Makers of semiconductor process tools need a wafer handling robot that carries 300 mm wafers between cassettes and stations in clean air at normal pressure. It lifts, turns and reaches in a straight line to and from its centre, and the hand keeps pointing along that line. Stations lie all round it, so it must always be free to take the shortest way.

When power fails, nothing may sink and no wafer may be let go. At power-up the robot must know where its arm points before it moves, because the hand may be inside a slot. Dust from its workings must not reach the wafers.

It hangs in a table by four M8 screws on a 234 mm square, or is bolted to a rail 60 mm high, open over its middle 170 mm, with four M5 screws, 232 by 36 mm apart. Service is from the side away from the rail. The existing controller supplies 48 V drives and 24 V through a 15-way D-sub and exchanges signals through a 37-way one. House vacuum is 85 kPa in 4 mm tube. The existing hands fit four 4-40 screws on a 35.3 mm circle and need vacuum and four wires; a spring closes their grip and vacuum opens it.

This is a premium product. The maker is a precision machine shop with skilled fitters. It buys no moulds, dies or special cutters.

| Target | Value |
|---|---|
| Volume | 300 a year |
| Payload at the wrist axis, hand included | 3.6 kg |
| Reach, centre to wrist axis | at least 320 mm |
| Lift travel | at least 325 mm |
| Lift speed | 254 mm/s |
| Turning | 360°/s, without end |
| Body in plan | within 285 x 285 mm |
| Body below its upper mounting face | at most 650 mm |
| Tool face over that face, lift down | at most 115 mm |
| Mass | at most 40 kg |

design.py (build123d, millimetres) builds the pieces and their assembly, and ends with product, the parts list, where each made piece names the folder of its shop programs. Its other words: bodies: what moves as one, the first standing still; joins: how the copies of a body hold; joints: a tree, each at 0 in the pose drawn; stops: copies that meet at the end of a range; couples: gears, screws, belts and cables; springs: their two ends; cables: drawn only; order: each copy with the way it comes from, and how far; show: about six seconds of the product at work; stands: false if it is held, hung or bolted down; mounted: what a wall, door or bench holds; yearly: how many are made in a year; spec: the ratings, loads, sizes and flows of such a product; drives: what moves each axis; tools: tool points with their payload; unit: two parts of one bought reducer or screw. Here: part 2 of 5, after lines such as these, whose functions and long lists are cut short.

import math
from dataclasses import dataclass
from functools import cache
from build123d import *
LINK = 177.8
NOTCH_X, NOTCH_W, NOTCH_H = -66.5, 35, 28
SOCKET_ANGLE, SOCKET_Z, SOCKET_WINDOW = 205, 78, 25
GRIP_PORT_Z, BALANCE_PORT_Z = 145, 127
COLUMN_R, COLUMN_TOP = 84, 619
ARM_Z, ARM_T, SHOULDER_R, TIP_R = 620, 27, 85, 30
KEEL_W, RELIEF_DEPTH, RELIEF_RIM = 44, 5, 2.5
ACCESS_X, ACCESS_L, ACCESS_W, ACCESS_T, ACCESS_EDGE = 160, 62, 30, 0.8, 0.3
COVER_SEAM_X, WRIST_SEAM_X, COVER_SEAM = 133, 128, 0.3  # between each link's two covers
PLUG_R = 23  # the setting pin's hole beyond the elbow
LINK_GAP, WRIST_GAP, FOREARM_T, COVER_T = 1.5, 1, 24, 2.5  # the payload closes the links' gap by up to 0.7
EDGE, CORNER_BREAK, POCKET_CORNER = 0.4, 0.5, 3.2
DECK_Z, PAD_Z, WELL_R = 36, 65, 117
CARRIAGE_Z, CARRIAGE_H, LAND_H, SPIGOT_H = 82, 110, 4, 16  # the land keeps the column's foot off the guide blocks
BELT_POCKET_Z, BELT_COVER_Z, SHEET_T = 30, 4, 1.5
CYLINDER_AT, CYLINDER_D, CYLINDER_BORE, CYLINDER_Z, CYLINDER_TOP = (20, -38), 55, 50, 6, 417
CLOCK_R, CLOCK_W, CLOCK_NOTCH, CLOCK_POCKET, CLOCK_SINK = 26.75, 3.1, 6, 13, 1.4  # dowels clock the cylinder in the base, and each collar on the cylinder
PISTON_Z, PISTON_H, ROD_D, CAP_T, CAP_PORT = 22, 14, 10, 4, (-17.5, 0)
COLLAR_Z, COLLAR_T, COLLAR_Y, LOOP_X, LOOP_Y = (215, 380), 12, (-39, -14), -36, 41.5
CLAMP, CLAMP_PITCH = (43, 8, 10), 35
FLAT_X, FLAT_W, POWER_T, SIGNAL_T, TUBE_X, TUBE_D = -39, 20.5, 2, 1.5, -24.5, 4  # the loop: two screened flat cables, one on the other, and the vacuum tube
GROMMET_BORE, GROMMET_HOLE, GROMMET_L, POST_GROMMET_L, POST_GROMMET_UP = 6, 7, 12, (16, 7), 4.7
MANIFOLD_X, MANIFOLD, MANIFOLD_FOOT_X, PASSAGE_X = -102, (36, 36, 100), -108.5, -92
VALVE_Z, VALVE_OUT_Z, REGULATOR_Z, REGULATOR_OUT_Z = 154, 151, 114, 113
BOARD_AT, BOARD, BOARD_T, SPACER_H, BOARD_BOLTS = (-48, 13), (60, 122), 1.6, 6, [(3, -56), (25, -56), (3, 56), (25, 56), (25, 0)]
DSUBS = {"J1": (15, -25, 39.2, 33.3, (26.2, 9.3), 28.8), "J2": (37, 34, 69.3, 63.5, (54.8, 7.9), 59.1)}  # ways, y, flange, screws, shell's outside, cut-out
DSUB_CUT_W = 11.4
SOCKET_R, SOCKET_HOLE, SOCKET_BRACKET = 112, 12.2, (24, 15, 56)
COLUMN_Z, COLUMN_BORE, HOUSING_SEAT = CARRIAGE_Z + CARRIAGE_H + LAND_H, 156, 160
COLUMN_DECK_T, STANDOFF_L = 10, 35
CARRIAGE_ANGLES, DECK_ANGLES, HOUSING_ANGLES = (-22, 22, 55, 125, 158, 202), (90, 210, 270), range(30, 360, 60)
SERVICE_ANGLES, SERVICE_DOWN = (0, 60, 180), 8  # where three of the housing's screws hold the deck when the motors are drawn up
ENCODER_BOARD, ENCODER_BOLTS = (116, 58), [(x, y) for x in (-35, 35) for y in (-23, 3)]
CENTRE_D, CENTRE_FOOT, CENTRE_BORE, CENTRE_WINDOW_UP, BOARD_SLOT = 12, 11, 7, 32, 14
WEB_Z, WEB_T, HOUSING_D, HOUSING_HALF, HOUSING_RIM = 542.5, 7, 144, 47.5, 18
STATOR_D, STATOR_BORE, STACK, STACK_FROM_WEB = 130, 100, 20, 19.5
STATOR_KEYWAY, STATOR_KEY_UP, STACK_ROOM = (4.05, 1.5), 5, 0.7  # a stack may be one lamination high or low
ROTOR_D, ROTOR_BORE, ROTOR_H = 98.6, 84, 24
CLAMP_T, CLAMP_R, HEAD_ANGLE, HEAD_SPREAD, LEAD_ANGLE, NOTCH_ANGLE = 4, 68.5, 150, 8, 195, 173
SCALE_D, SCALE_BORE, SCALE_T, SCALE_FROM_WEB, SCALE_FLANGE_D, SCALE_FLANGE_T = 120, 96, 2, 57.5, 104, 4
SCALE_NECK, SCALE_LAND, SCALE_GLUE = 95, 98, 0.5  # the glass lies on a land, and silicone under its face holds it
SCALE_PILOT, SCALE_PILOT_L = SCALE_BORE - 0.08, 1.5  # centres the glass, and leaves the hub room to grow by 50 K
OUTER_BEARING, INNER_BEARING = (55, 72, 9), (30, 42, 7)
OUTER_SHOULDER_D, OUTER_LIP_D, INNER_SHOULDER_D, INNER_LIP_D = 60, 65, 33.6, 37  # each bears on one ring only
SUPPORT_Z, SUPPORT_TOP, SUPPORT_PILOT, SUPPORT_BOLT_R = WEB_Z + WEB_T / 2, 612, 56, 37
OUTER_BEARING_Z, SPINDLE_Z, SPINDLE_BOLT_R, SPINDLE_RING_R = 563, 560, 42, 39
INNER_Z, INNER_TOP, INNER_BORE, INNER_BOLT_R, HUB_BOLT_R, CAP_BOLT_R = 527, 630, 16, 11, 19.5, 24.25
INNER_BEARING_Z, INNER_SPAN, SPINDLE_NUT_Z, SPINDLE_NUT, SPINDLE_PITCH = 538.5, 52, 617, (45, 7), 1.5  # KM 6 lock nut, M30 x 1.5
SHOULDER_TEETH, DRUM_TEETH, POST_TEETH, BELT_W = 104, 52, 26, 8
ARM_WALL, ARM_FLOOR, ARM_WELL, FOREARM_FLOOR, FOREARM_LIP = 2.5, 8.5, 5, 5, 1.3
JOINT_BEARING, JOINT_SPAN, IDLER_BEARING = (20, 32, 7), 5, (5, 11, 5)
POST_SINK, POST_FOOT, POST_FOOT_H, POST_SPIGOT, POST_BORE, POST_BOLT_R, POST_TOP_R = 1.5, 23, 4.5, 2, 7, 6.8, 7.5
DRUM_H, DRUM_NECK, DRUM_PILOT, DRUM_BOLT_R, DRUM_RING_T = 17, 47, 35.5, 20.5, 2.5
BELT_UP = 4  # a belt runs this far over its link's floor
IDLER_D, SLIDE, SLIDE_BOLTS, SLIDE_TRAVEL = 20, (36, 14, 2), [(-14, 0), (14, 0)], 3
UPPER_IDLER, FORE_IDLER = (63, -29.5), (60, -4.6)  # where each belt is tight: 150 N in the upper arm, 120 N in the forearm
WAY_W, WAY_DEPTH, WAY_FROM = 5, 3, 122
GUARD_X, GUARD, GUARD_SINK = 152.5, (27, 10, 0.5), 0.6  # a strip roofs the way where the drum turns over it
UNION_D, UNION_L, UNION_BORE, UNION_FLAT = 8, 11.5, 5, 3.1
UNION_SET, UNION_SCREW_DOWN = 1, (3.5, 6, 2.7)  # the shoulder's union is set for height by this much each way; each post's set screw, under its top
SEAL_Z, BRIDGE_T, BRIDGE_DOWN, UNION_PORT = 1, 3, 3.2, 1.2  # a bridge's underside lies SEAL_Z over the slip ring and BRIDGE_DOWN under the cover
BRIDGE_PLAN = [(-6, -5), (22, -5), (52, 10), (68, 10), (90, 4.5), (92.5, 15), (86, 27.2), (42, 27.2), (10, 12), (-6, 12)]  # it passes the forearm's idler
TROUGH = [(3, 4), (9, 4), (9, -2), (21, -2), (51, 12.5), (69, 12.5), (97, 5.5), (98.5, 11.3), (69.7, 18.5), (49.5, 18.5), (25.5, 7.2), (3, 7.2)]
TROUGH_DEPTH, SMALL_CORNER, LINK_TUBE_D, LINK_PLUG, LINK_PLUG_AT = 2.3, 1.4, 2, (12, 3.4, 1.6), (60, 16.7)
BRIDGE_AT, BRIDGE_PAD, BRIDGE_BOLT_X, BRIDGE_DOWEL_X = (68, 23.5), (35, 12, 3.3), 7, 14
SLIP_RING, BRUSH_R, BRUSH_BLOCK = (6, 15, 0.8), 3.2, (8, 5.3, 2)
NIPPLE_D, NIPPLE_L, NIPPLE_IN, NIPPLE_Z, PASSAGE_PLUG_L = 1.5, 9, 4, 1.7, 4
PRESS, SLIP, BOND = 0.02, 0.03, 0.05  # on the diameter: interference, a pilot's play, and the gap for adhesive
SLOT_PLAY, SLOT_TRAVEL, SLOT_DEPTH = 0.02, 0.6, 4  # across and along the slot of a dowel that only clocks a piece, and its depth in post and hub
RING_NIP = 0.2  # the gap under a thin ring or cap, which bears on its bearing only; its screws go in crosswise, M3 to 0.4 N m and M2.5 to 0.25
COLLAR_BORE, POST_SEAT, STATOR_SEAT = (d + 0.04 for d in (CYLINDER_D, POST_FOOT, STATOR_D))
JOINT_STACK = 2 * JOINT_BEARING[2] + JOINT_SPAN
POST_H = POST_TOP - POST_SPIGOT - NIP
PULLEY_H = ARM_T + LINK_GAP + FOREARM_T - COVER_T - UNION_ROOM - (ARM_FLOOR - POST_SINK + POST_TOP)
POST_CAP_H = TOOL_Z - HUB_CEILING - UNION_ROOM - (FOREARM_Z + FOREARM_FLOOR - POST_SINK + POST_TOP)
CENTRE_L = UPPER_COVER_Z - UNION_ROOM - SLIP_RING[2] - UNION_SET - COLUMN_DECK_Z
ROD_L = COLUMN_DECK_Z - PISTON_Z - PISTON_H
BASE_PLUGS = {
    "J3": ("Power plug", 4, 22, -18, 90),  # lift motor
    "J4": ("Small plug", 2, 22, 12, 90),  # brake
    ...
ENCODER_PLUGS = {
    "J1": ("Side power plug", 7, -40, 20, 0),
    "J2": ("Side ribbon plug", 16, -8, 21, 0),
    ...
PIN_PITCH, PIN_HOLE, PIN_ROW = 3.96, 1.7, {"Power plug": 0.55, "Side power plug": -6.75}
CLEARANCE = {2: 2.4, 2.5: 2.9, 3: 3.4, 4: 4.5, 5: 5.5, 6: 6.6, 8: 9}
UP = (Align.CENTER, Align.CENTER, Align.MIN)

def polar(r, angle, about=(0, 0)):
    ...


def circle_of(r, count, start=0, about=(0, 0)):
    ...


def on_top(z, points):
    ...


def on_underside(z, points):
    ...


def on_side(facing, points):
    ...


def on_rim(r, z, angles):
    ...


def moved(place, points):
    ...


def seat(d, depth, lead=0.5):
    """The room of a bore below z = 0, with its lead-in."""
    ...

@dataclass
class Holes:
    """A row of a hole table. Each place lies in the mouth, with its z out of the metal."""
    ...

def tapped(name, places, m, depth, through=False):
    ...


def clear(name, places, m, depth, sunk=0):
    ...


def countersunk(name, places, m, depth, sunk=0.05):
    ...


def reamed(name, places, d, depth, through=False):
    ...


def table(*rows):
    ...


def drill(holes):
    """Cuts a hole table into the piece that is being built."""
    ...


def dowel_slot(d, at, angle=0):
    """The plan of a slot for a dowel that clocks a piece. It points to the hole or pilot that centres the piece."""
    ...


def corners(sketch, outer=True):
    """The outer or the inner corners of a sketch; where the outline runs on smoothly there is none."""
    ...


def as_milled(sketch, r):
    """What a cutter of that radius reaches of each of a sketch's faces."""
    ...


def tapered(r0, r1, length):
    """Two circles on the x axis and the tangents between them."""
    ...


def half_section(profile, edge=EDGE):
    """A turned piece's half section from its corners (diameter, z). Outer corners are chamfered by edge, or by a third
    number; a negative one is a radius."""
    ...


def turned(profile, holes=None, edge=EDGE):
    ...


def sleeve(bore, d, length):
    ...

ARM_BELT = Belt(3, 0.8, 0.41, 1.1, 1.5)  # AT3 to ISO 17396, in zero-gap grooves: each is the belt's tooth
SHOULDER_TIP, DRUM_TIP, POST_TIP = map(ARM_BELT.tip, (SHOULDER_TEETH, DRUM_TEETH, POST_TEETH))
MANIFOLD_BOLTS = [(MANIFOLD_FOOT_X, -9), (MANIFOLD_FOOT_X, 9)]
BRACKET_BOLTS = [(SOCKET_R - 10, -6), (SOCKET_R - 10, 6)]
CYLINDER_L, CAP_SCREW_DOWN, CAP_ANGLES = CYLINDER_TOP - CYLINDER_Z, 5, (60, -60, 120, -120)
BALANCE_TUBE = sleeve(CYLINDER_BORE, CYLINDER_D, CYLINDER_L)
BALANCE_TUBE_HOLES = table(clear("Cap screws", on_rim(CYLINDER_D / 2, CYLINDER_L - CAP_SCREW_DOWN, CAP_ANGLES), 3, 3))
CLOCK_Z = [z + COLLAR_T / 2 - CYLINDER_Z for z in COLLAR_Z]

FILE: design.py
def make_balance_tube():
    with BuildPart() as tube:
        revolve(half_section(BALANCE_TUBE, 0.8), Axis.Z)
        with BuildSketch(Plane.YZ):  # for the base's dowel
            SlotOverall(2 * CLOCK_NOTCH, CLOCK_W, rotation=90)
        extrude(amount=CYLINDER_D, mode=Mode.SUBTRACT)
        with Locations(on_side(0, [(CYLINDER_D / 2, 0, z) for z in CLOCK_Z])):  # for the collars' dowels
            Cylinder(CLOCK_W / 2, 2 * CLOCK_SINK, mode=Mode.SUBTRACT)
        drill(BALANCE_TUBE_HOLES)
    return tube.part


SEAL_ROOT, SEAL_W, CAP_SEAL_Z, PISTON_SEAL_Z, BUSH_D, BUSH_L, ROD_SEAL_H = 45, 4, -11.5, PISTON_H / 2, 16, 10, 2.7  # grooves for O-rings 45 x 3 and 10 x 2
CAP_SPIGOT, CAP_SPIGOT_L, ROD_WAY, ROD_SEAL_D, BUSH_Z = CYLINDER_BORE - 0.1, 16, ROD_D + 0.5, 13.4, CAP_T - BUSH_L


def seal_groove(d, z):
    return [(d, z - SEAL_W / 2, 0), (SEAL_ROOT, z - SEAL_W / 2), (SEAL_ROOT, z + SEAL_W / 2), (d, z + SEAL_W / 2, 0)]


BALANCE_CAP = [
    (ROD_WAY, -CAP_SPIGOT_L), (CAP_SPIGOT, -CAP_SPIGOT_L), *seal_groove(CAP_SPIGOT, CAP_SEAL_Z), (CAP_SPIGOT, 0), (CYLINDER_D, 0), (CYLINDER_D, CAP_T),
    (BUSH_D, CAP_T), (BUSH_D, BUSH_Z), (ROD_SEAL_D, BUSH_Z), (ROD_SEAL_D, BUSH_Z - ROD_SEAL_H), (ROD_WAY, BUSH_Z - ROD_SEAL_H, 0),
]
BALANCE_CAP_HOLES = table(
    Holes("Vacuum passage", on_top(CAP_T, [CAP_PORT]), 3, CAP_T + CAP_SPIGOT_L, True),
    tapped("Vacuum port", on_top(CAP_T, [CAP_PORT]), 5, 6),
    tapped("Bush screw", on_top(CAP_T, [(BUSH_D / 2 + 2.7, 0)]), 3, 6.5),
    tapped("Cap screws", on_rim(CAP_SPIGOT / 2, -CAP_SCREW_DOWN, CAP_ANGLES), 3, 7),
)


def make_balance_cap():
    return turned(BALANCE_CAP, BALANCE_CAP_HOLES)


ROD_BUSH = sleeve(ROD_D + 0.2, BUSH_D + 0.08, BUSH_L)


def make_rod_bush():  # pressed in, and kept by a washer over its rim
    return turned(ROD_BUSH)


PISTON_D, STUD_L = CYLINDER_BORE - 0.4, 18
PISTON = [(0, 0), (PISTON_D, 0), *seal_groove(PISTON_D, PISTON_SEAL_Z), (PISTON_D, PISTON_H), (0, PISTON_H)]
PISTON_HOLES = table(tapped("Stud", on_top(PISTON_H, [(0, 0)]), 5, 9.6))  # blind, so that no air passes the seal


def make_piston():
    return turned(PISTON, PISTON_HOLES)


PISTON_ROD = [(0, 0), (ROD_D, 0), (ROD_D, ROD_L), (0, ROD_L)]
PISTON_ROD_HOLES = table(tapped("End screws", on_underside(0, [(0, 0)]) + on_top(ROD_L, [(0, 0)]), 5, 11.5))


def make_piston_rod():
    return turned(PISTON_ROD, PISTON_ROD_HOLES, 0.8)


CLAMP_X = [LOOP_X + s * CLAMP_PITCH / 2 for s in (-1, 1)]
COLLAR_R, COLLAR_LUG, COLLAR_SLIT, COLLAR_TUBE_HOLE = CYLINDER_D / 2 + 5, (20, 43), 2, (-27, -26.5)
PINCH_Y = CYLINDER_AT[1] + COLLAR_LUG[1] - 6
COLLAR_HOLES = table(
    tapped("Clamp screws", [p for facing, y in zip((-90, 90), COLLAR_Y) for p in on_side(facing, [(x, y, COLLAR_T / 2) for x in CLAMP_X])], 3, 8),
    clear("Pinch screw", on_side(0, [(CYLINDER_AT[0] + COLLAR_LUG[0] / 2, PINCH_Y, COLLAR_T / 2)]), 4, COLLAR_LUG[0] / 2),
    tapped("Pinch thread", on_side(180, [(CYLINDER_AT[0] - COLLAR_LUG[0] / 2, PINCH_Y, COLLAR_T / 2)]), 4, COLLAR_LUG[0] / 2, through=True),
    reamed("Dowel", on_side(0, [(*polar(COLLAR_R, 0, CYLINDER_AT), COLLAR_T / 2)]), 3 - PRESS, COLLAR_R - CYLINDER_D / 2 + 0.2, True),
    Holes("Vacuum tube", on_top(COLLAR_T, [COLLAR_TUBE_HOLE]), GROMMET_HOLE, COLLAR_T, True),
)


def make_cable_collar():
    with BuildPart() as collar:
        with BuildSketch() as plan:
            with Locations(CYLINDER_AT):
                Circle(COLLAR_R)
                Rectangle(*COLLAR_LUG, align=(Align.CENTER, Align.MIN))
            with Locations((LOOP_X - CLAMP[0] / 2, COLLAR_Y[0])):
                Rectangle(65, COLLAR_Y[1] - COLLAR_Y[0], align=(Align.MIN, Align.MIN))
            fillet(corners(plan.sketch_local, outer=False), 2.2)
            with Locations(CYLINDER_AT):
                Circle(COLLAR_BORE / 2, mode=Mode.SUBTRACT)
                Rectangle(COLLAR_SLIT, 50, align=(Align.CENTER, Align.MIN), mode=Mode.SUBTRACT)
        extrude(amount=COLLAR_T)
        drill(COLLAR_HOLES)
    return collar.part


CLAMP_PLAY, CLAMP_BITE = 0.5, 0.2
CLAMP_GROOVES = [(x - LOOP_X, width + CLAMP_PLAY, height - CLAMP_BITE) for x, width, height in ((FLAT_X, FLAT_W, POWER_T + SIGNAL_T), (TUBE_X, TUBE_D, TUBE_D))]
CLAMP_HOLES = table(clear("Screws", on_underside(0, [(s * CLAMP_PITCH / 2, 0) for s in (-1, 1)]), 3, CLAMP[1]))


def make_cable_clamp():
    with BuildPart() as clamp:
        Box(CLAMP[0], CLAMP[2], CLAMP[1], align=UP)
        for x, width, depth in CLAMP_GROOVES:
            with Locations((x, 0)):
                Box(width, CLAMP[2], depth, align=UP, mode=Mode.SUBTRACT)
        drill(CLAMP_HOLES)
    return clamp.part


MANIFOLD_FRONT, MANIFOLD_BACK, MANIFOLD_SIDE, MANIFOLD_TOP = MANIFOLD_X - MANIFOLD[0] / 2, MANIFOLD_X + MANIFOLD[0] / 2, MANIFOLD[1] / 2, MANIFOLD[2]
GRIP_IN, GRIP_OUT, BALANCE_IN, BALANCE_OUT = (z - PAD_Z for z in (GRIP_PORT_Z, VALVE_OUT_Z, BALANCE_PORT_Z, REGULATOR_OUT_Z))
VALVE_BOLTS, REGULATOR_BOLTS, TOP_PORT_Y = [(-3.5, -13), (3.5, 1)], [(-4.5, -5), (4.5, 17)], 9
AT_VALVE, AT_REGULATOR = (Pos(PASSAGE_X, MANIFOLD_SIDE, z) * Rot(90, 180, 0) for z in (VALVE_Z, REGULATOR_Z))  # both face the back cover


def unit_bolts(place, bolts):
    return on_side(90, [(Pos(0, 0, -PAD_Z) * place * Pos(*bolt)).position for bolt in bolts])


MANIFOLD_HOLES = table(
    Holes("Inlet passages", on_side(180, [(MANIFOLD_FRONT, 0, z) for z in (GRIP_IN, BALANCE_IN)]), 3, PASSAGE_X - MANIFOLD_FRONT + 2),
    Holes("To valve and regulator", on_side(90, [(PASSAGE_X, MANIFOLD_SIDE, z) for z in (GRIP_IN, BALANCE_IN)]), 2.5, MANIFOLD_SIDE - 0.5),
    Holes("From the valve", on_side(90, [(PASSAGE_X, MANIFOLD_SIDE, GRIP_OUT)]), 3, MANIFOLD_SIDE + TOP_PORT_Y + 2),
    Holes("From the regulator", on_side(90, [(PASSAGE_X, MANIFOLD_SIDE, BALANCE_OUT)]), 3, MANIFOLD[1] - 5, True),
    Holes("Top passages", on_top(MANIFOLD_TOP, [(PASSAGE_X, s * TOP_PORT_Y) for s in (-1, 1)]), 2.5, MANIFOLD_TOP - GRIP_OUT - 0.5),
    tapped("Inlets", on_side(180, [(MANIFOLD_FRONT, 0, z) for z in (GRIP_IN, BALANCE_IN)]), 5, 6),
    tapped("Top ports", on_top(MANIFOLD_TOP, [(PASSAGE_X, s * TOP_PORT_Y) for s in (-1, 1)]), 5, 6),
    tapped("Balance port", on_side(-90, [(PASSAGE_X, -MANIFOLD_SIDE, BALANCE_OUT)]), 5, 6),
    tapped("Valve screws", unit_bolts(AT_VALVE, VALVE_BOLTS), 2, 6),
    tapped("Regulator screws", unit_bolts(AT_REGULATOR, REGULATOR_BOLTS), 3, 8.5),
    tapped("Foot screws", on_underside(0, MANIFOLD_BOLTS), 6, 12),
)


def make_manifold():
    with BuildPart() as manifold:
        with Locations((MANIFOLD_X, 0)):
            Box(*MANIFOLD, align=UP)
        drill(MANIFOLD_HOLES)
    return manifold.part


CONNECTOR_PLATE = (BOARD[0] + 6, BOARD[1] + 4, 10)


def make_connector_plate():
    with BuildPart() as plate:
        with BuildSketch():
            with Locations((-1, 0)):
                RectangleRounded(*CONNECTOR_PLATE)
            with Locations(BOARD_BOLTS):
                Circle(CLEARANCE[3] / 2, mode=Mode.SUBTRACT)
            for _, y, _, screws, _, cut_out in DSUBS.values():  # IEC 60807 cut-outs for rear mounting, open to the posts' holes
                with Locations((NOTCH_X - BOARD_AT[0], y - BOARD_AT[1])):
                    RectangleRounded(DSUB_CUT_W, cut_out, 3.3, mode=Mode.SUBTRACT)
                    SlotCenterToCenter(screws, 3.1, rotation=90, mode=Mode.SUBTRACT)
        extrude(amount=SHEET_T)
    return plate.part


def make_socket_bracket():
    width, foot, height = SOCKET_BRACKET
    with BuildPart() as bracket:
        with BuildSketch(Plane.XZ) as section:
            with Locations((SOCKET_R, 0)):
                Rectangle(foot, SHEET_T, align=(Align.MAX, Align.MIN))
                Rectangle(SHEET_T, height, align=(Align.MAX, Align.MIN))
            fillet(section.vertices().sort_by_distance((SOCKET_R, 0))[0], 2 * SHEET_T)
            fillet(corners(section.sketch_local, outer=False), SHEET_T)
        extrude(amount=width / 2, both=True)
        with Locations(BRACKET_BOLTS):
            Hole(CLEARANCE[3] / 2)
        with Locations(on_rim(SOCKET_R, SOCKET_Z - DECK_Z, [0])):
            Cylinder(SOCKET_HOLE / 2, 10, mode=Mode.SUBTRACT)
    return bracket.part


def pin_holes(plugs):
    """Where the power plugs' heavy pins pass a board."""
    return [p for kind, ways, x, y, direction in plugs.values() if kind in PIN_ROW
            for p in moved(Pos(x, y) * Rot(0, 0, direction), [(PIN_PITCH * (k - (ways - 1) / 2), PIN_ROW[kind]) for k in range(ways)])]


def make_base_board():
    with BuildPart() as board:
        with BuildSketch():
            RectangleRounded(*BOARD, 3)
            with Locations(BOARD_BOLTS):
                Circle(1.6, mode=Mode.SUBTRACT)
            with Locations(pin_holes(BASE_PLUGS)):
                Circle(PIN_HOLE / 2, mode=Mode.SUBTRACT)
        extrude(amount=BOARD_T)
    return board.part


# ================================================================ Column and motors
COLUMN_L, HOUSING_STEP = COLUMN_TOP - COLUMN_Z, WEB_Z + HOUSING_HALF - HOUSING_RIM - COLUMN_Z
COLUMN = [(COLUMN_BORE, 0), (2 * COLUMN_R, 0), (2 * COLUMN_R, COLUMN_L), (HOUSING_SEAT, COLUMN_L), (HOUSING_SEAT, HOUSING_STEP), (COLUMN_BORE, HOUSING_STEP)]
COLUMN_HOLES = table(
    countersunk("Carriage screws", on_rim(COLUMN_R, SPIGOT_H / 2, CARRIAGE_ANGLES), 4, 6.5, 0.25),
    countersunk("Housing screws", on_rim(COLUMN_R, HOUSING_STEP + HOUSING_RIM / 2, HOUSING_ANGLES), 4, 4.5, 0.25),
    countersunk("Service screws", on_rim(COLUMN_R, COLUMN_L - SERVICE_DOWN, SERVICE_ANGLES), 4, 4.5, 0.25),
)


def make_column():
    return turned(COLUMN, COLUMN_HOLES, 0.5)


DECK_R, FINGER_HOLES, DECK_BOLTS = COLUMN_BORE / 2 - 0.5, [(-25, -48), (20, 45)], [polar(CLAMP_R, a) for a in DECK_ANGLES]
COLUMN_DECK_HOLES = table(
    reamed("Centre tube", on_top(COLUMN_DECK_T, [(0, 0)]), CENTRE_FOOT, COLUMN_DECK_T, True),
    clear("Rod screw", on_top(COLUMN_DECK_T, [CYLINDER_AT]), 6, COLUMN_DECK_T),  # wide, so that the rod finds its own line
    tapped("Board screws", on_top(COLUMN_DECK_T, ENCODER_BOLTS), 3, 7),
    clear("Standoff screws", on_top(COLUMN_DECK_T, DECK_BOLTS), 3, COLUMN_DECK_T),
    tapped("Clamp screws", on_side(90, [(x, LOOP_Y, COLUMN_DECK_T / 2) for x in CLAMP_X]), 3, 8),
    tapped("Service screws", on_rim(DECK_R, COLUMN_DECK_T / 2, SERVICE_ANGLES), 4, 8),
)


def make_column_deck():  # hangs under the motors, and rises in the column with them
    with BuildPart() as deck:
        with BuildSketch():
            Circle(DECK_R)
            with Locations((LOOP_X + CLAMP[0] / 2 + 10, LOOP_Y)):
                RectangleRounded(100, 60, 8.5, align=(Align.MAX, Align.MIN), mode=Mode.SUBTRACT)
            with Locations(FINGER_HOLES):
                Circle(15, mode=Mode.SUBTRACT)
        extrude(amount=COLUMN_DECK_T)
        drill(COLUMN_DECK_HOLES)
    return deck.part


def make_encoder_board():
    with BuildPart() as board:
        with BuildSketch():
            RectangleRounded(*ENCODER_BOARD, 3)
            with Locations((0, -ENCODER_BOARD[1] / 2)):  # it slides off the centre tube
                SlotCenterToCenter(ENCODER_BOARD[1], BOARD_SLOT, rotation=90, mode=Mode.SUBTRACT)
            with Locations(ENCODER_BOLTS):
                Circle(1.6, mode=Mode.SUBTRACT)
            with Locations(pin_holes(ENCODER_PLUGS)):
                Circle(PIN_HOLE / 2, mode=Mode.SUBTRACT)
        extrude(amount=BOARD_T)
    return board.part


UNION_SEAT_L = 18
CENTRE_TUBE = [
    (CENTRE_BORE, 0, 0), (CENTRE_FOOT - BOND, 0), (CENTRE_FOOT - BOND, COLUMN_DECK_T), (CENTRE_D, COLUMN_DECK_T, 0), (CENTRE_D, CENTRE_L),
    (UNION_D, CENTRE_L), (UNION_D, CENTRE_L - UNION_SEAT_L), (CENTRE_BORE, CENTRE_L - UNION_SEAT_L, 0),
]
CENTRE_WINDOW = (18, 6)


def union_screw(d, z):
    """The thread for the set screw that holds a union in a post of that diameter."""
    return tapped("Union screw", on_rim(d / 2, z, [0]), 2, (d - UNION_D) / 2 + 0.3, through=True)


CENTRE_TUBE_HOLES = table(union_screw(CENTRE_D, CENTRE_L - UNION_SCREW_DOWN[0]))


def make_centre_tube():
    with BuildPart() as tube:
        revolve(half_section(CENTRE_TUBE), Axis.Z)
        with BuildSketch(Plane.YZ):
            with Locations((0, CENTRE_WINDOW_UP)):
                SlotOverall(*CENTRE_WINDOW, rotation=90)
        extrude(amount=CENTRE_D, mode=Mode.SUBTRACT)
        drill(CENTRE_TUBE_HOLES)
    return tube.part


GUIDE_L = 8
CENTRE_GUIDE = sleeve(CENTRE_D - 0.08, INNER_BORE - 0.15, GUIDE_L)


def make_centre_guide():  # pressed on the centre tube, it keeps the tube's tip on the inner spindle's axis
    return turned(CENTRE_GUIDE)


RIM_Z, RIM_D, WINDING_D = HOUSING_HALF - HOUSING_RIM, HOUSING_SEAT - 0.1, STATOR_D - 6
MOTOR_HOUSING = [
    (STATOR_SEAT, -HOUSING_HALF), (HOUSING_D, -HOUSING_HALF), (HOUSING_D, RIM_Z), (RIM_D, RIM_Z), (RIM_D, HOUSING_HALF), (STATOR_SEAT, HOUSING_HALF),
    (STATOR_SEAT, STACK_FROM_WEB), (WINDING_D, STACK_FROM_WEB), (WINDING_D, WEB_T / 2), (SUPPORT_PILOT, WEB_T / 2), (SUPPORT_PILOT, -WEB_T / 2),
    (WINDING_D, -WEB_T / 2), (WINDING_D, -STACK_FROM_WEB), (STATOR_SEAT, -STACK_FROM_WEB),
]
HEAD_BOLTS = [polar(CLAMP_R, s * HEAD_SPREAD) for s in (-1, 1)]
ENDS = (Pos(0, 0, HOUSING_HALF) * Rot(0, 0, HEAD_ANGLE), Pos(0, 0, -HOUSING_HALF) * Rot(0, 0, HEAD_ANGLE + 180) * Rot(180, 0, 0))
STATOR_CLAMP_BOLTS, STANDOFF_BOLTS = circle_of(CLAMP_R, 6, 30), moved(ENDS[1].inverse(), DECK_BOLTS)
LEAD_Z, NOTCH_R, NOTCH_AT = WEB_T / 2 + 7.5, 6.4, polar(HOUSING_D / 2 + 6.5, NOTCH_ANGLE)
HOUSING_HOLES = table(
    tapped("Clamp screws", [end * p for end in ENDS for p in on_top(0, STATOR_CLAMP_BOLTS + HEAD_BOLTS)], 3, 8),
    tapped("Standoffs", on_underside(-HOUSING_HALF, DECK_BOLTS), 3, 8),
    clear("Support screws", on_underside(-WEB_T / 2, circle_of(SUPPORT_BOLT_R, 6)), 4, WEB_T),
    tapped("Column screws", on_rim(RIM_D / 2, RIM_Z + HOUSING_RIM / 2, HOUSING_ANGLES), 4, 9.5),
    tapped("Stator keys", [p for s in (1, -1) for p in on_rim(HOUSING_D / 2, s * (STACK_FROM_WEB + STATOR_KEY_UP), [0])], 4, (HOUSING_D - STATOR_D) / 2 + 0.1, through=True),
    Holes("Motor leads", on_rim(HOUSING_D / 2, LEAD_Z, [LEAD_ANGLE]) + on_rim(HOUSING_D / 2, -LEAD_Z, [LEAD_ANGLE + 180]), 13, 11, True),
)


def make_motor_housing():
    with BuildPart() as housing:
        revolve(half_section(MOTOR_HOUSING, 0.5), Axis.Z)
        with BuildSketch(Plane.XY.offset(RIM_Z)):  # way for the upper read head's cable
            with Locations(NOTCH_AT):
                Circle(NOTCH_R)
        extrude(amount=HOUSING_RIM, mode=Mode.SUBTRACT)
        drill(HOUSING_HOLES)
    return housing.part


CLAMP_REACH, CLAMP_SPIGOT, CLAMP_BORE = HOUSING_HALF - STACK_FROM_WEB - STACK - STACK_ROOM, STATOR_D - 0.1, 112
STATOR_CLAMP = [(WINDING_D, -CLAMP_REACH), (CLAMP_SPIGOT, -CLAMP_REACH), (CLAMP_SPIGOT, 0), (HOUSING_D, 0), (HOUSING_D, CLAMP_T), (CLAMP_BORE, CLAMP_T), (CLAMP_BORE, 0), (WINDING_D, 0)]
STATOR_CLAMP_HOLES = table(*[clear(name, on_top(CLAMP_T, bolts), 3, CLAMP_T) for name, bolts in (("Screws", STATOR_CLAMP_BOLTS), ("Head screws", HEAD_BOLTS), ("Standoffs", STANDOFF_BOLTS))])


def make_stator_clamp():  # seats on the housing, keeps the bonded and keyed stator in, and carries the read head
    return turned(STATOR_CLAMP, STATOR_CLAMP_HOLES)


SUPPORT_H, SUPPORT_FLANGE, OUTER_SEAT = SUPPORT_TOP - RING_NIP - SUPPORT_Z, 7, OUTER_BEARING_Z - SUPPORT_Z
INNER_STACK_TOP = INNER_BEARING_Z + 2 * INNER_BEARING[2] + INNER_SPAN
SUPPORT_D, SUPPORT_PILOT_L, SUPPORT_LIP = 88, SUPPORT_Z - INNER_BEARING_Z - RING_NIP, INNER_STACK_TOP - SUPPORT_Z
BEARING_SUPPORT = [
    (INNER_BEARING[1], -SUPPORT_PILOT_L), (SUPPORT_PILOT - SLIP, -SUPPORT_PILOT_L), (SUPPORT_PILOT - SLIP, 0), (SUPPORT_D, 0), (SUPPORT_D, SUPPORT_FLANGE),
    (OUTER_SHOULDER_D, SUPPORT_FLANGE), (OUTER_SHOULDER_D, OUTER_SEAT), (OUTER_BEARING[0], OUTER_SEAT), (OUTER_BEARING[0], SUPPORT_H),
    (INNER_LIP_D, SUPPORT_H), (INNER_LIP_D, SUPPORT_LIP), (INNER_BEARING[1], SUPPORT_LIP),
]
CAP_BOLTS = circle_of(CAP_BOLT_R, 6)
SUPPORT_HOLES = table(
    tapped("Housing screws", on_underside(0, circle_of(SUPPORT_BOLT_R, 6)), 4, SUPPORT_FLANGE, through=True),
    tapped("Cap screws", on_top(SUPPORT_H, CAP_BOLTS) + on_underside(-SUPPORT_PILOT_L, CAP_BOLTS), 3, 7.5),
)


def make_bearing_support():  # carries both spindles
    return turned(BEARING_SUPPORT, SUPPORT_HOLES)


BEARING_CAP_T = 4
BEARING_CAP = sleeve(INNER_LIP_D, OUTER_SHOULDER_D, BEARING_CAP_T)
BEARING_CAP_HOLES = table(countersunk("Screws", on_top(BEARING_CAP_T, CAP_BOLTS), 3, BEARING_CAP_T))


def make_bearing_cap():  # one on the support clamps the shoulder's pair, and one under it the elbow's
    return turned(BEARING_CAP, BEARING_CAP_HOLES)


OUTER_SPAN = SUPPORT_TOP - OUTER_BEARING_Z - 2 * OUTER_BEARING[2]
SPACER_PLAY, SPACER_EDGE = 0.2, 0.2
SHOULDER_INNER_SPACER = sleeve(OUTER_BEARING[0] + SPACER_PLAY, OUTER_SHOULDER_D, OUTER_SPAN)
SHOULDER_OUTER_SPACER = sleeve(OUTER_LIP_D + 1, OUTER_BEARING[1] - SPACER_PLAY, OUTER_SPAN)
ELBOW_INNER_SPACER = sleeve(INNER_BEARING[0] + SPACER_PLAY, INNER_SHOULDER_D, INNER_SPAN)
ELBOW_OUTER_SPACER = sleeve(INNER_LIP_D, INNER_BEARING[1] - SPACER_PLAY, INNER_SPAN)
SPINDLE_SLEEVE = sleeve(INNER_BEARING[0] + SPACER_PLAY, INNER_SHOULDER_D, SPINDLE_NUT_Z - INNER_STACK_TOP)


def make_shoulder_inner_spacer():  # each pair of spacers is ground together to make up its stack, so the bearings keep their own preload
    return turned(SHOULDER_INNER_SPACER, edge=SPACER_EDGE)


def make_shoulder_outer_spacer():
    return turned(SHOULDER_OUTER_SPACER, edge=SPACER_EDGE)


def make_elbow_inner_spacer():
    return turned(ELBOW_INNER_SPACER, edge=SPACER_EDGE)


def make_elbow_outer_spacer():
    return turned(ELBOW_OUTER_SPACER, edge=SPACER_EDGE)


def make_spindle_sleeve():  # between the inner spindle's nut and its upper bearing
    return turned(SPINDLE_SLEEVE, edge=SPACER_EDGE)


def scale_seat(z, up):
    """From a flange's rim over the land and the pilot of the glass, which lies at z on its upper (1) or lower (-1) side, to the neck beyond."""
    end, lead_in = z + up * SCALE_PILOT_L, 0.8
    return [(SCALE_FLANGE_D, z - up * SCALE_GLUE), (SCALE_LAND, z - up * SCALE_GLUE), (SCALE_LAND, z, 0), (SCALE_PILOT, z), (SCALE_PILOT, end, 0), (SCALE_NECK, end + up * lead_in)]


OUTER_H, OUTER_LIP, OUTER_SCALE, SPINDLE_PILOT = ARM_Z - SPINDLE_Z, SUPPORT_TOP - SPINDLE_Z, WEB_Z + SCALE_FROM_WEB - SPINDLE_Z, 72
OUTER_TOP, OUTER_FLANGE = OUTER_H + 3, OUTER_SCALE - SCALE_FLANGE_T
OUTER_SPINDLE = [
    (OUTER_BEARING[1], 0), (ROTOR_BORE - BOND, 0), (ROTOR_BORE - BOND, ROTOR_H), (SCALE_BORE, ROTOR_H), (SCALE_BORE, OUTER_FLANGE),
    (SCALE_FLANGE_D, OUTER_FLANGE), *scale_seat(OUTER_SCALE, 1), (SCALE_NECK, OUTER_H),
    (SPINDLE_PILOT - SLIP, OUTER_H), (SPINDLE_PILOT - SLIP, OUTER_TOP), (OUTER_LIP_D, OUTER_TOP), (OUTER_LIP_D, OUTER_LIP), (OUTER_BEARING[1], OUTER_LIP),
]

ARM_BOLTS, ARM_DOWEL = circle_of(SPINDLE_BOLT_R, 8, 22.5), [polar(SPINDLE_BOLT_R, 180)]
OUTER_SPINDLE_HOLES = table(
    tapped("Arm screws", on_top(OUTER_H, ARM_BOLTS), 4, 9),
    reamed("Arm dowel", on_top(OUTER_H, ARM_DOWEL), 4 - PRESS, 6),
    tapped("Ring screws", on_underside(0, circle_of(SPINDLE_RING_R, 6)), 3, 7),
)


def make_outer_spindle():
    return turned(OUTER_SPINDLE, OUTER_SPINDLE_HOLES)


SPINDLE_RING_D, SPINDLE_RING_T, RING_SPIGOT, RING_REACH = 90, 5, OUTER_BEARING[1] - 0.1, OUTER_BEARING_Z - SPINDLE_Z
SPINDLE_RING = [(OUTER_LIP_D, -SPINDLE_RING_T), (SPINDLE_RING_D, -SPINDLE_RING_T), (SPINDLE_RING_D, -RING_NIP), (RING_SPIGOT, -RING_NIP), (RING_SPIGOT, RING_REACH), (OUTER_LIP_D, RING_REACH)]
SPINDLE_RING_HOLES = table(countersunk("Screws", on_underside(-SPINDLE_RING_T, circle_of(SPINDLE_RING_R, 6)), 3, SPINDLE_RING_T))


def make_spindle_ring():
    return turned(SPINDLE_RING, SPINDLE_RING_HOLES)


INNER_H, INNER_SEAT, INNER_D, INNER_FLANGE, INNER_PILOT, INNER_PILOT_L = INNER_TOP - INNER_Z, INNER_BEARING_Z - INNER_Z, 48, 6, 24, 4
PULLEY_PILOT, PULLEY_PILOT_L, NUT_THREAD_L = 28, 5, 11
NUT_THREAD_TOP = INNER_H - PULLEY_PILOT_L
INNER_SPINDLE = [
    (INNER_BORE, -INNER_PILOT_L), (INNER_PILOT - SLIP, -INNER_PILOT_L), (INNER_PILOT - SLIP, 0), (INNER_D, 0), (INNER_D, INNER_FLANGE),
    (INNER_SHOULDER_D, INNER_FLANGE), (INNER_SHOULDER_D, INNER_SEAT), (INNER_BEARING[0], INNER_SEAT), (INNER_BEARING[0], NUT_THREAD_TOP, 0.5),
    (PULLEY_PILOT - SLIP, NUT_THREAD_TOP), (PULLEY_PILOT - SLIP, INNER_H), (INNER_BORE, INNER_H),
]
*PULLEY_BOLTS, PULLEY_DOWEL = circle_of(INNER_BOLT_R, 6)
PULLEY_SLOT = dowel_slot(3, PULLEY_DOWEL, math.degrees(math.atan2(PULLEY_DOWEL[1], PULLEY_DOWEL[0])))
HUB_BOLTS = circle_of(HUB_BOLT_R, 6)
INNER_SPINDLE_HOLES = table(
    tapped("Pulley screws", on_top(INNER_H, PULLEY_BOLTS), 3, 7.5),
    reamed("Pulley dowel", on_top(INNER_H, [PULLEY_DOWEL]), 3 - PRESS, 5),
    tapped("Hub screws", on_underside(0, HUB_BOLTS), 4, INNER_FLANGE, through=True),
)


def make_inner_spindle():  # its own nut holds it in its bearings, with the pulley on or off
    return turned(INNER_SPINDLE, INNER_SPINDLE_HOLES)


HUB_ROTOR, HUB_SCALE, HUB_WEB = SPINDLE_Z + ROTOR_H - 2 * WEB_Z + INNER_Z, SCALE_FROM_WEB - WEB_Z + INNER_Z, 8
HUB_HOLLOW, HUB_END, HUB_FLANGE = 72, HUB_SCALE + 4, HUB_SCALE - SCALE_FLANGE_T
ROTOR_HUB = [
    (HUB_HOLLOW, -HUB_END), (SCALE_NECK, -HUB_END), *reversed(scale_seat(-HUB_SCALE, -1)), (SCALE_FLANGE_D, -HUB_FLANGE), (SCALE_BORE, -HUB_FLANGE),
    (SCALE_BORE, -HUB_ROTOR), (ROTOR_BORE - BOND, -HUB_ROTOR), (ROTOR_BORE - BOND, 0), (INNER_PILOT, 0), (INNER_PILOT, -HUB_WEB), (HUB_HOLLOW, -HUB_WEB),
]
ROTOR_HUB_HOLES = table(clear("Screws", on_top(0, HUB_BOLTS), 4, HUB_WEB))


def make_rotor_hub():
    return turned(ROTOR_HUB, ROTOR_HUB_HOLES)


# ================================================================ Arm
def on_flank(x, inset):
    """The two points of the upper arm at x that lie inset from its straight sides."""
    lean = math.asin((SHOULDER_R - TIP_R) / LINK)
    y = (SHOULDER_R - inset) / math.cos(lean) - x * math.tan(lean)
    return [(x, -y), (x, y)]


BOSS_R, BOSS_INSET, ARM_WELL_R = 4, 5, 53
UPPER_COVER_BOLTS = [polar(SHOULDER_R - BOSS_INSET, a) for a in (90, 150, 210, 270)] + on_flank(62, BOSS_INSET) + on_flank(COVER_SEAM_X - 10, BOSS_INSET)
ELBOW_COVER_BOLTS = on_flank(COVER_SEAM_X + 10, BOSS_INSET)
BRIDGE_BOLTS, BRIDGE_DOWELS = ([(BRIDGE_AT[0] + s * x, BRIDGE_AT[1]) for s in (-1, 1)] for x in (BRIDGE_BOLT_X, BRIDGE_DOWEL_X))
POST_BOLTS, POST_TOP_BOLTS, POST_DOWEL = [polar(POST_BOLT_R, 65 * k) for k in range(-2, 3)], circle_of(POST_TOP_R, 3, 60), [(POST_BOLT_R, 0)]
DRUM_BOLTS, DRUM_DOWEL, DRUM_RING_BOLTS = circle_of(DRUM_BOLT_R, 8, 22.5), [(DRUM_BOLT_R, 0)], circle_of(DRUM_BOLT_R, 4, 45)
ARM_DOWEL_SLOT, DRUM_DOWEL_SLOT, POST_DOWEL_SLOT = dowel_slot(4, *ARM_DOWEL), dowel_slot(3, *DRUM_DOWEL), dowel_slot(2, *POST_DOWEL)
ARM_H, BRIDGE_DOWEL_IN = ARM_T - COVER_T, 5.2


def pad_holes(z):
    return tapped("Bridge screws", on_top(z, BRIDGE_BOLTS), 2.5, 7), reamed("Bridge dowels", on_top(z, BRIDGE_DOWELS), 2 - PRESS, BRIDGE_DOWEL_IN + 0.8)


UPPER_ARM_HOLES = table(
    *pad_holes(ARM_H - BRIDGE_DOWN),
    clear("Spindle screws", on_top(ARM_WELL, ARM_BOLTS), 4, ARM_WELL),
    tapped("Cover screws", on_top(ARM_H, UPPER_COVER_BOLTS + ELBOW_COVER_BOLTS), 2.5, 7),
    tapped("Slide screws", on_top(ARM_FLOOR, moved(Pos(*UPPER_IDLER), SLIDE_BOLTS)), 3, 5),
    countersunk("Post screws", on_underside(ACCESS_T, moved(Pos(LINK, 0), POST_BOLTS)), 3, ARM_FLOOR - POST_SINK - ACCESS_T),
    tapped("Setting plug", on_top(ARM_FLOOR, [(LINK + PLUG_R, 0)]), 3, ARM_FLOOR, through=True),
)


def post_seat(floor):
    """What a link's floor loses at its tip: the post's seat, and a way under the drum for tube and wires, with a rebate for its guard."""
    with BuildPart() as room:
        with Locations((LINK, 0, floor)):
            add(seat(POST_SEAT, POST_SINK))
        with BuildSketch(Plane.XY.offset(floor)):
            with Locations(((WAY_FROM + LINK) / 2, 0)):
                SlotCenterToCenter(LINK - WAY_FROM, WAY_W)
        extrude(amount=-WAY_DEPTH)
        extrude(Pos(0, 0, floor) * guard_rebate(), amount=-GUARD_SINK)
    return room.part


def guard_rebate():
    start = GUARD_X - GUARD[0] / 2 - 0.2
    with BuildSketch() as plan:
        with Locations((start, 0)):
            RectangleRounded(LINK - start, GUARD[1] + 0.4, 2.2, align=(Align.MIN, Align.CENTER))
    return plan.sketch


def make_cable_guard():
    with BuildPart() as guard:
        with BuildSketch():
            RectangleRounded(*GUARD[:2], 2)
        extrude(amount=GUARD[2])
    return guard.part


def belt_room(plan, bosses, floor, top):
    """The hollow of a link: it leaves the covers' bosses, and a lower pad for the union's bridge."""
    with BuildPart() as room:
        with BuildSketch(Plane.XY.offset(top)) as upper:
            add(plan)
            with Locations(bosses):
                Circle(BOSS_R, mode=Mode.SUBTRACT)
            fillet(corners(upper.sketch_local), POCKET_CORNER)
        extrude(amount=-BRIDGE_DOWN)
        with BuildSketch(Plane.XY.offset(top - BRIDGE_DOWN)) as lower:
            add(upper.sketch_local)
            with Locations((BRIDGE_AT[0], BRIDGE_AT[1] - BRIDGE_PAD[2])):
                RectangleRounded(*BRIDGE_PAD, align=(Align.CENTER, Align.MIN), mode=Mode.SUBTRACT)
            if at_wall := corners(lower.sketch_local):
                fillet(at_wall, POCKET_CORNER)
        extrude(amount=floor - top + BRIDGE_DOWN)
    return room.part


def make_upper_arm():
    with BuildPart() as arm:
        extrude(tapered(SHOULDER_R, TIP_R, LINK), amount=ARM_H)
        with BuildSketch(mode=Mode.PRIVATE) as relief:
            add(tapered(SHOULDER_R - RELIEF_RIM, TIP_R - RELIEF_RIM, LINK))
            Circle(SHOULDER_R + 1, mode=Mode.SUBTRACT)
            Rectangle(3 * LINK, KEEL_W, mode=Mode.SUBTRACT)
        extrude(as_milled(relief.sketch, 5.2), amount=RELIEF_DEPTH, dir=(0, 0, 1), mode=Mode.SUBTRACT)
        chamfer(arm.edges().group_by(Axis.Z)[0], EDGE)
        add(belt_room(tapered(SHOULDER_R - ARM_WALL, TIP_R - ARM_WALL, LINK), UPPER_COVER_BOLTS + ELBOW_COVER_BOLTS, ARM_FLOOR, ARM_H), mode=Mode.SUBTRACT)
        with Locations((0, 0, ARM_WELL)):
            Cylinder(ARM_WELL_R, ARM_H, align=UP, mode=Mode.SUBTRACT)
        with Locations(on_underside(0, [(0, 0)])):
            add(seat(SPINDLE_PILOT, ARM_WELL), mode=Mode.SUBTRACT)
        extrude(ARM_DOWEL_SLOT, amount=ARM_WELL, mode=Mode.SUBTRACT)
        with BuildSketch():
            with Locations((ACCESS_X, 0)):
                RectangleRounded(ACCESS_L + 0.6, ACCESS_W + 0.6, 2.3)
        extrude(amount=ACCESS_T, mode=Mode.SUBTRACT)
        chamfer(arm.edges(Select.LAST).group_by(Axis.Z)[0], ACCESS_EDGE)
        add(post_seat(ARM_FLOOR), mode=Mode.SUBTRACT)
        drill(UPPER_ARM_HOLES)
    return arm.part


UPPER_COVER_HOLES = table(countersunk("Screws", on_top(COVER_T, UPPER_COVER_BOLTS), 2.5, COVER_T))
ELBOW_COVER_HOLES = table(countersunk("Screws", on_top(COVER_T, ELBOW_COVER_BOLTS), 2.5, COVER_T))


def cover_plan(outline, seam, side):
    """A link's outline on the near (-1) or the far side (1) of the seam between its covers."""
    with BuildSketch() as plan:
        add(outline)
        with Locations((seam + side * (LINK + COVER_SEAM / 2), 0)):
            Rectangle(2 * LINK, 2 * LINK, mode=Mode.INTERSECT)
    return plan.sketch


def make_upper_arm_cover():  # carries nothing, and comes off with the forearm on, for the tensioner
    with BuildPart() as cover:
        extrude(cover_plan(tapered(SHOULDER_R, TIP_R, LINK), COVER_SEAM_X, -1), amount=COVER_T)
        chamfer(cover.edges().group_by(Axis.Z)[-1], EDGE)
        drill(UPPER_COVER_HOLES)
    return cover.part


def make_elbow_cover():
    with BuildPart() as cover:
        extrude(cover_plan(tapered(SHOULDER_R, TIP_R, LINK), COVER_SEAM_X, 1), amount=COVER_T)
        chamfer(cover.edges().group_by(Axis.Z)[-1], EDGE)
        with Locations((LINK, 0)):
            Hole(DRUM_NECK / 2 + 0.5)
        drill(ELBOW_COVER_HOLES)
    return cover.part


def make_access_plate():  # covers the elbow post's screws
    with BuildPart() as plate:
        with BuildSketch():
            RectangleRounded(ACCESS_L, ACCESS_W, 2)
        extrude(amount=ACCESS_T)
    return plate.part


PULLEY_FACE, PULLEY_HUB, PULLEY_BORE, PULLEY_RECESS, PULLEY_FLOOR, PULLEY_NOSE = 9.5, 42, 16.5, 90, 6, PULLEY_PILOT_L - 0.5
PULLEY_TOP = ARM_Z + ARM_FLOOR + BELT_UP + BELT_W - INNER_TOP
SHOULDER_PULLEY = [
    (PULLEY_PILOT, -PULLEY_NOSE), (PULLEY_HUB, -PULLEY_NOSE), (PULLEY_HUB, PULLEY_TOP - PULLEY_FACE), (SHOULDER_TIP, PULLEY_TOP - PULLEY_FACE, 0), (SHOULDER_TIP, PULLEY_TOP, 0.2),
    (PULLEY_RECESS, PULLEY_TOP), (PULLEY_RECESS, PULLEY_FLOOR), (PULLEY_BORE, PULLEY_FLOOR), (PULLEY_BORE, 0), (PULLEY_PILOT, 0),
]
SHOULDER_PULLEY_HOLES = table(clear("Screws", on_top(PULLEY_FLOOR, PULLEY_BOLTS), 3, PULLEY_FLOOR))


def make_shoulder_pulley():
    with BuildPart() as pulley:
        revolve(half_section(SHOULDER_PULLEY), Axis.Z)
        drill(SHOULDER_PULLEY_HOLES)
        extrude(PULLEY_SLOT, amount=PULLEY_FLOOR, mode=Mode.SUBTRACT)
        extrude(Pos(0, 0, PULLEY_TOP) * ARM_BELT.grooves(SHOULDER_TEETH), amount=-PULLEY_FACE, mode=Mode.SUBTRACT)
    return pulley.part


POST_SLOT_H, POST_ROOM, POST_ROOM_Z = 4, UNION_D + 0.4, POST_H - 9
JOINT_POST = [
    (POST_BORE, 0), (POST_FOOT, 0), (POST_FOOT, POST_FOOT_H, 0.2), (JOINT_BEARING[0], POST_FOOT_H), (JOINT_BEARING[0], POST_H),
    (POST_ROOM, POST_H, 0.2), (POST_ROOM, POST_ROOM_Z), (POST_BORE, POST_ROOM_Z, 0),
]
JOINT_POST_HOLES = table(
    tapped("Foot screws", on_underside(0, POST_BOLTS), 3, 7),
    tapped("Top screws", on_top(POST_H, POST_TOP_BOLTS), 2.5, 6),
)


def make_joint_post():  # at elbow and wrist
    with BuildPart() as post:
        revolve(half_section(JOINT_POST), Axis.Z)
        Box(POST_FOOT, WAY_W, POST_SLOT_H, align=(Align.MAX, Align.CENTER, Align.MIN), mode=Mode.SUBTRACT)
        extrude(Pos(0, 0, POST_H) * POST_DOWEL_SLOT, amount=-SLOT_DEPTH, mode=Mode.SUBTRACT)
        drill(JOINT_POST_HOLES)
    return post.part


DRUM_FACE, DRUM_TOP, DRUM_LIP_D, DRUM_RING_D = 12, JOINT_STACK + 2, 27, 53
JOINT_DRUM = [
    (JOINT_BEARING[1], RING_NIP), (DRUM_TIP, RING_NIP, 0.2), (DRUM_TIP, DRUM_FACE, 0), (DRUM_NECK, DRUM_FACE), (DRUM_NECK, DRUM_H), (DRUM_PILOT - SLIP, DRUM_H), (DRUM_PILOT - SLIP, DRUM_TOP),
    (DRUM_LIP_D, DRUM_TOP), (DRUM_LIP_D, JOINT_STACK), (JOINT_BEARING[1], JOINT_STACK),
]
JOINT_DRUM_HOLES = table(
    tapped("Link screws", on_top(DRUM_H, DRUM_BOLTS), 3, 7),
    reamed("Dowel", on_top(DRUM_H, DRUM_DOWEL), 3 - PRESS, 4),
    tapped("Ring screws", on_underside(RING_NIP, DRUM_RING_BOLTS), 2.5, 6.5),
)


def make_joint_drum():  # at elbow and wrist
    with BuildPart() as drum:
        revolve(half_section(JOINT_DRUM), Axis.Z)
        drill(JOINT_DRUM_HOLES)
        extrude(ARM_BELT.grooves(DRUM_TEETH), amount=DRUM_FACE, mode=Mode.SUBTRACT)
    return drum.part


JOINT_INNER_SPACER = sleeve(JOINT_BEARING[0] + SPACER_PLAY, POST_FOOT, JOINT_SPAN)
JOINT_OUTER_SPACER = sleeve(DRUM_LIP_D, JOINT_BEARING[1] - SPACER_PLAY, JOINT_SPAN)


def make_joint_inner_spacer():  # spreads the bearings against tilt; ground with the outer one to make up the stack
    return turned(JOINT_INNER_SPACER, edge=SPACER_EDGE)


def make_joint_outer_spacer():
    return turned(JOINT_OUTER_SPACER, edge=SPACER_EDGE)


DRUM_RING = sleeve(DRUM_LIP_D, DRUM_RING_D, DRUM_RING_T)
DRUM_RING_HOLES = table(
    countersunk("Screws", on_underside(0, DRUM_RING_BOLTS), 2.5, DRUM_RING_T),
    Holes("Setting pin", on_underside(0, [(PLUG_R, 0)]), 2.5, DRUM_RING_T, True),  # a pin through the arm's plug hole enters it when the links are in line
)


def make_drum_ring():  # holds the bearings, and is the belt's lower flange
    return turned(DRUM_RING, DRUM_RING_HOLES)


POST_PULLEY_FACE, POST_HUB, SLIP_RING_SEAT = 10, 22, SLIP_RING[1] + 0.4
POST_NOSE = [(UNION_D, -POST_SPIGOT, 0), (JOINT_BEARING[0] - SLIP, -POST_SPIGOT), (JOINT_BEARING[0] - SLIP, 0), (POST_HUB, 0, 0.2)]


def union_seat(top):
    return [(SLIP_RING_SEAT, top, 0.2), (SLIP_RING_SEAT, top - SLIP_RING[2]), (UNION_D, top - SLIP_RING[2], 0.2)]


POST_PULLEY = [*POST_NOSE, (POST_HUB, PULLEY_H - POST_PULLEY_FACE), (POST_TIP, PULLEY_H - POST_PULLEY_FACE, 0), (POST_TIP, PULLEY_H, 0.2), *union_seat(PULLEY_H)]
POST_PULLEY_HOLES = table(
    clear("Screws", on_top(PULLEY_H, POST_TOP_BOLTS), 2.5, PULLEY_H + POST_SPIGOT, 7),
    reamed("Dowel", on_underside(-POST_SPIGOT, POST_DOWEL), 2 - PRESS, 4),
    union_screw(POST_TIP, PULLEY_H - UNION_SCREW_DOWN[1]),
)


def make_post_pulley():
    with BuildPart() as pulley:
        revolve(half_section(POST_PULLEY), Axis.Z)
        drill(POST_PULLEY_HOLES)
        extrude(Pos(0, 0, PULLEY_H) * ARM_BELT.grooves(POST_TEETH), amount=-POST_PULLEY_FACE, mode=Mode.SUBTRACT)
    return pulley.part


POST_CAP = [*POST_NOSE, (POST_HUB, POST_CAP_H), *union_seat(POST_CAP_H)]
POST_CAP_HOLES = table(clear("Screws", on_top(POST_CAP_H, POST_TOP_BOLTS), 2.5, POST_CAP_H + POST_SPIGOT, 3.6), union_screw(POST_HUB, POST_CAP_H - UNION_SCREW_DOWN[2]))


def make_post_cap():
    return turned(POST_CAP, POST_CAP_HOLES)


# A union is a face seal: a spring presses an acetal plunger against a flat on the next link. Body, plunger and slip ring are
# one cartridge, which draws out of its post when a set screw is eased, and so frees the post's screws. Pilots and dowels
# keep the brushes within 0.2 of their tracks, which allow 0.3. z = 0 is the face of the slip ring
PLUNGER_D, PLUNGER_L, PLUNGER_BORE, PLUNGER_CUP = UNION_BORE - 0.1, 5.6, 1.5, (3.4, 0.4)
PLUNGER_ROOT, PLUNGER_GROOVE = 3.3, (-4.5, -3.2)  # for an O-ring 3.3 x 1
SPRING_WIRE, SPRING_D, SPRING_COILS, SPRING_FREE, SPRING_L = 0.5, 4.5, 5, 9, 6.5  # presses with 4 N
STEM_D, SEAL_TRAVEL = 3.2, 1  # the stem guides the spring, and meets the floor before the spring goes solid
STEM_END = SEAL_TRAVEL - PLUNGER_L - SPRING_L
UNION_TOP, UNION_FLOOR = -SLIP_RING[2], SEAL_Z - PLUNGER_L - SPRING_L
TAIL_D, TAIL_BORE, TAIL_L = (3, 1.6), (1.6, 0.9), (3, 4)  # a stepped hose tail for 4 and 2 mm tube
UNION_FOOT = UNION_TOP - UNION_L
TAIL_STEP, TAIL_END = UNION_FOOT - TAIL_L[0], UNION_FOOT - sum(TAIL_L)
TAIL_SHOULDER = TAIL_STEP + 0.6
UNION_BODY_D, RING_PILOT, RING_PILOT_TOP = UNION_D - BOND, SLIP_RING[0] - BOND, -0.1
UNION_BODY = [
    (TAIL_BORE[1], TAIL_END, 0), (TAIL_D[1], TAIL_END, 0.15), (TAIL_D[1], TAIL_STEP), (TAIL_D[0], TAIL_STEP), (TAIL_D[0], UNION_FOOT), (UNION_BODY_D, UNION_FOOT),
    (UNION_BODY_D, UNION_TOP, 0.1), (RING_PILOT, UNION_TOP), (RING_PILOT, RING_PILOT_TOP, 0.1), (UNION_BORE, RING_PILOT_TOP, 0.2),
    (UNION_BORE, UNION_FLOOR), (TAIL_BORE[0], UNION_FLOOR, 0), (TAIL_BORE[0], TAIL_SHOULDER), (TAIL_BORE[1], TAIL_SHOULDER, 0),
]


def make_union_body():
    with BuildPart() as body:
        revolve(half_section(UNION_BODY, 0.3), Axis.Z)
        with Locations((0, UNION_FLAT)):  # the slip ring's leads pass this flat
            Box(UNION_D, UNION_D, -TAIL_END, align=(Align.CENTER, Align.MIN, Align.MAX), mode=Mode.SUBTRACT)
    return body.part


SEAL_PLUNGER = [
    (PLUNGER_BORE, STEM_END), (STEM_D, STEM_END, 0.2), (STEM_D, -PLUNGER_L), (PLUNGER_D, -PLUNGER_L, 0.2),
    (PLUNGER_D, PLUNGER_GROOVE[0]), *[(PLUNGER_ROOT, z) for z in PLUNGER_GROOVE], (PLUNGER_D, PLUNGER_GROOVE[1]),
    (PLUNGER_D, 0), (PLUNGER_CUP[0], 0), (PLUNGER_CUP[0], -PLUNGER_CUP[1]), (PLUNGER_BORE, -PLUNGER_CUP[1]),
]


def make_seal_plunger():
    return turned(SEAL_PLUNGER, edge=0)


def make_seal_spring():
    return turned(sleeve(SPRING_D - 2 * SPRING_WIRE, SPRING_D, SPRING_L), edge=0)


BRIDGE_NOSE, TROUGH_START, BRUSH_Y = BRIDGE_PLAN[0][0], TROUGH[1][0], BRUSH_R + BRUSH_BLOCK[1] / 2
BRIDGE_SLOT = dowel_slot(2, BRIDGE_DOWELS[1])
BRIDGE_HOLES = table(
    countersunk("Screws", on_top(BRIDGE_T, BRIDGE_BOLTS), 2.5, BRIDGE_T),
    reamed("Dowel", on_underside(0, BRIDGE_DOWELS[:1]), 2, BRIDGE_T, True),
    Holes("Port", on_underside(0, [(0, 0)]), UNION_PORT, NIPPLE_Z),
    Holes("Passage", on_side(180, [(BRIDGE_NOSE, 0, NIPPLE_Z)]), NIPPLE_D + BOND, TROUGH_START - BRIDGE_NOSE + 0.2, True),  # a pin stops its outer end
)


def brush_plan(play):
    with BuildSketch() as plan:
        with Locations((0, BRUSH_Y)):
            RectangleRounded(BRUSH_BLOCK[0] + 2 * play, BRUSH_BLOCK[1] + 2 * play, SMALL_CORNER + play)
    return plan.sketch


def trough_plan():
    with BuildSketch() as plan:
        Polygon(*TROUGH, align=None)
        fillet(plan.vertices(), SMALL_CORNER)
    return plan.sketch


def make_union_bridge():  # dowelled to its link, it holds seal face and brushes over the joint, and carries tube and lead over pulley and belt
    with BuildPart() as bridge:
        with BuildSketch() as plan:
            Polygon(*BRIDGE_PLAN, align=None)
            fillet(plan.vertices(), 2)
        extrude(amount=BRIDGE_T)
        extrude(Pos(0, 0, BRIDGE_T) * trough_plan(), amount=-TROUGH_DEPTH, mode=Mode.SUBTRACT)
        extrude(brush_plan(SLIP), amount=BRUSH_BLOCK[2], mode=Mode.SUBTRACT)
        extrude(BRIDGE_SLOT, amount=BRIDGE_T, mode=Mode.SUBTRACT)
        drill(BRIDGE_HOLES)
    return bridge.part


IDLER_UP, IDLER_H = BELT_UP - 1, 2 * IDLER_BEARING[2]
PIN_TOP = IDLER_UP + IDLER_H - 0.4
SLIDE_HOLES = table(tapped("Idler screw", on_top(PIN_TOP, [(0, 0)]), 3, 7))
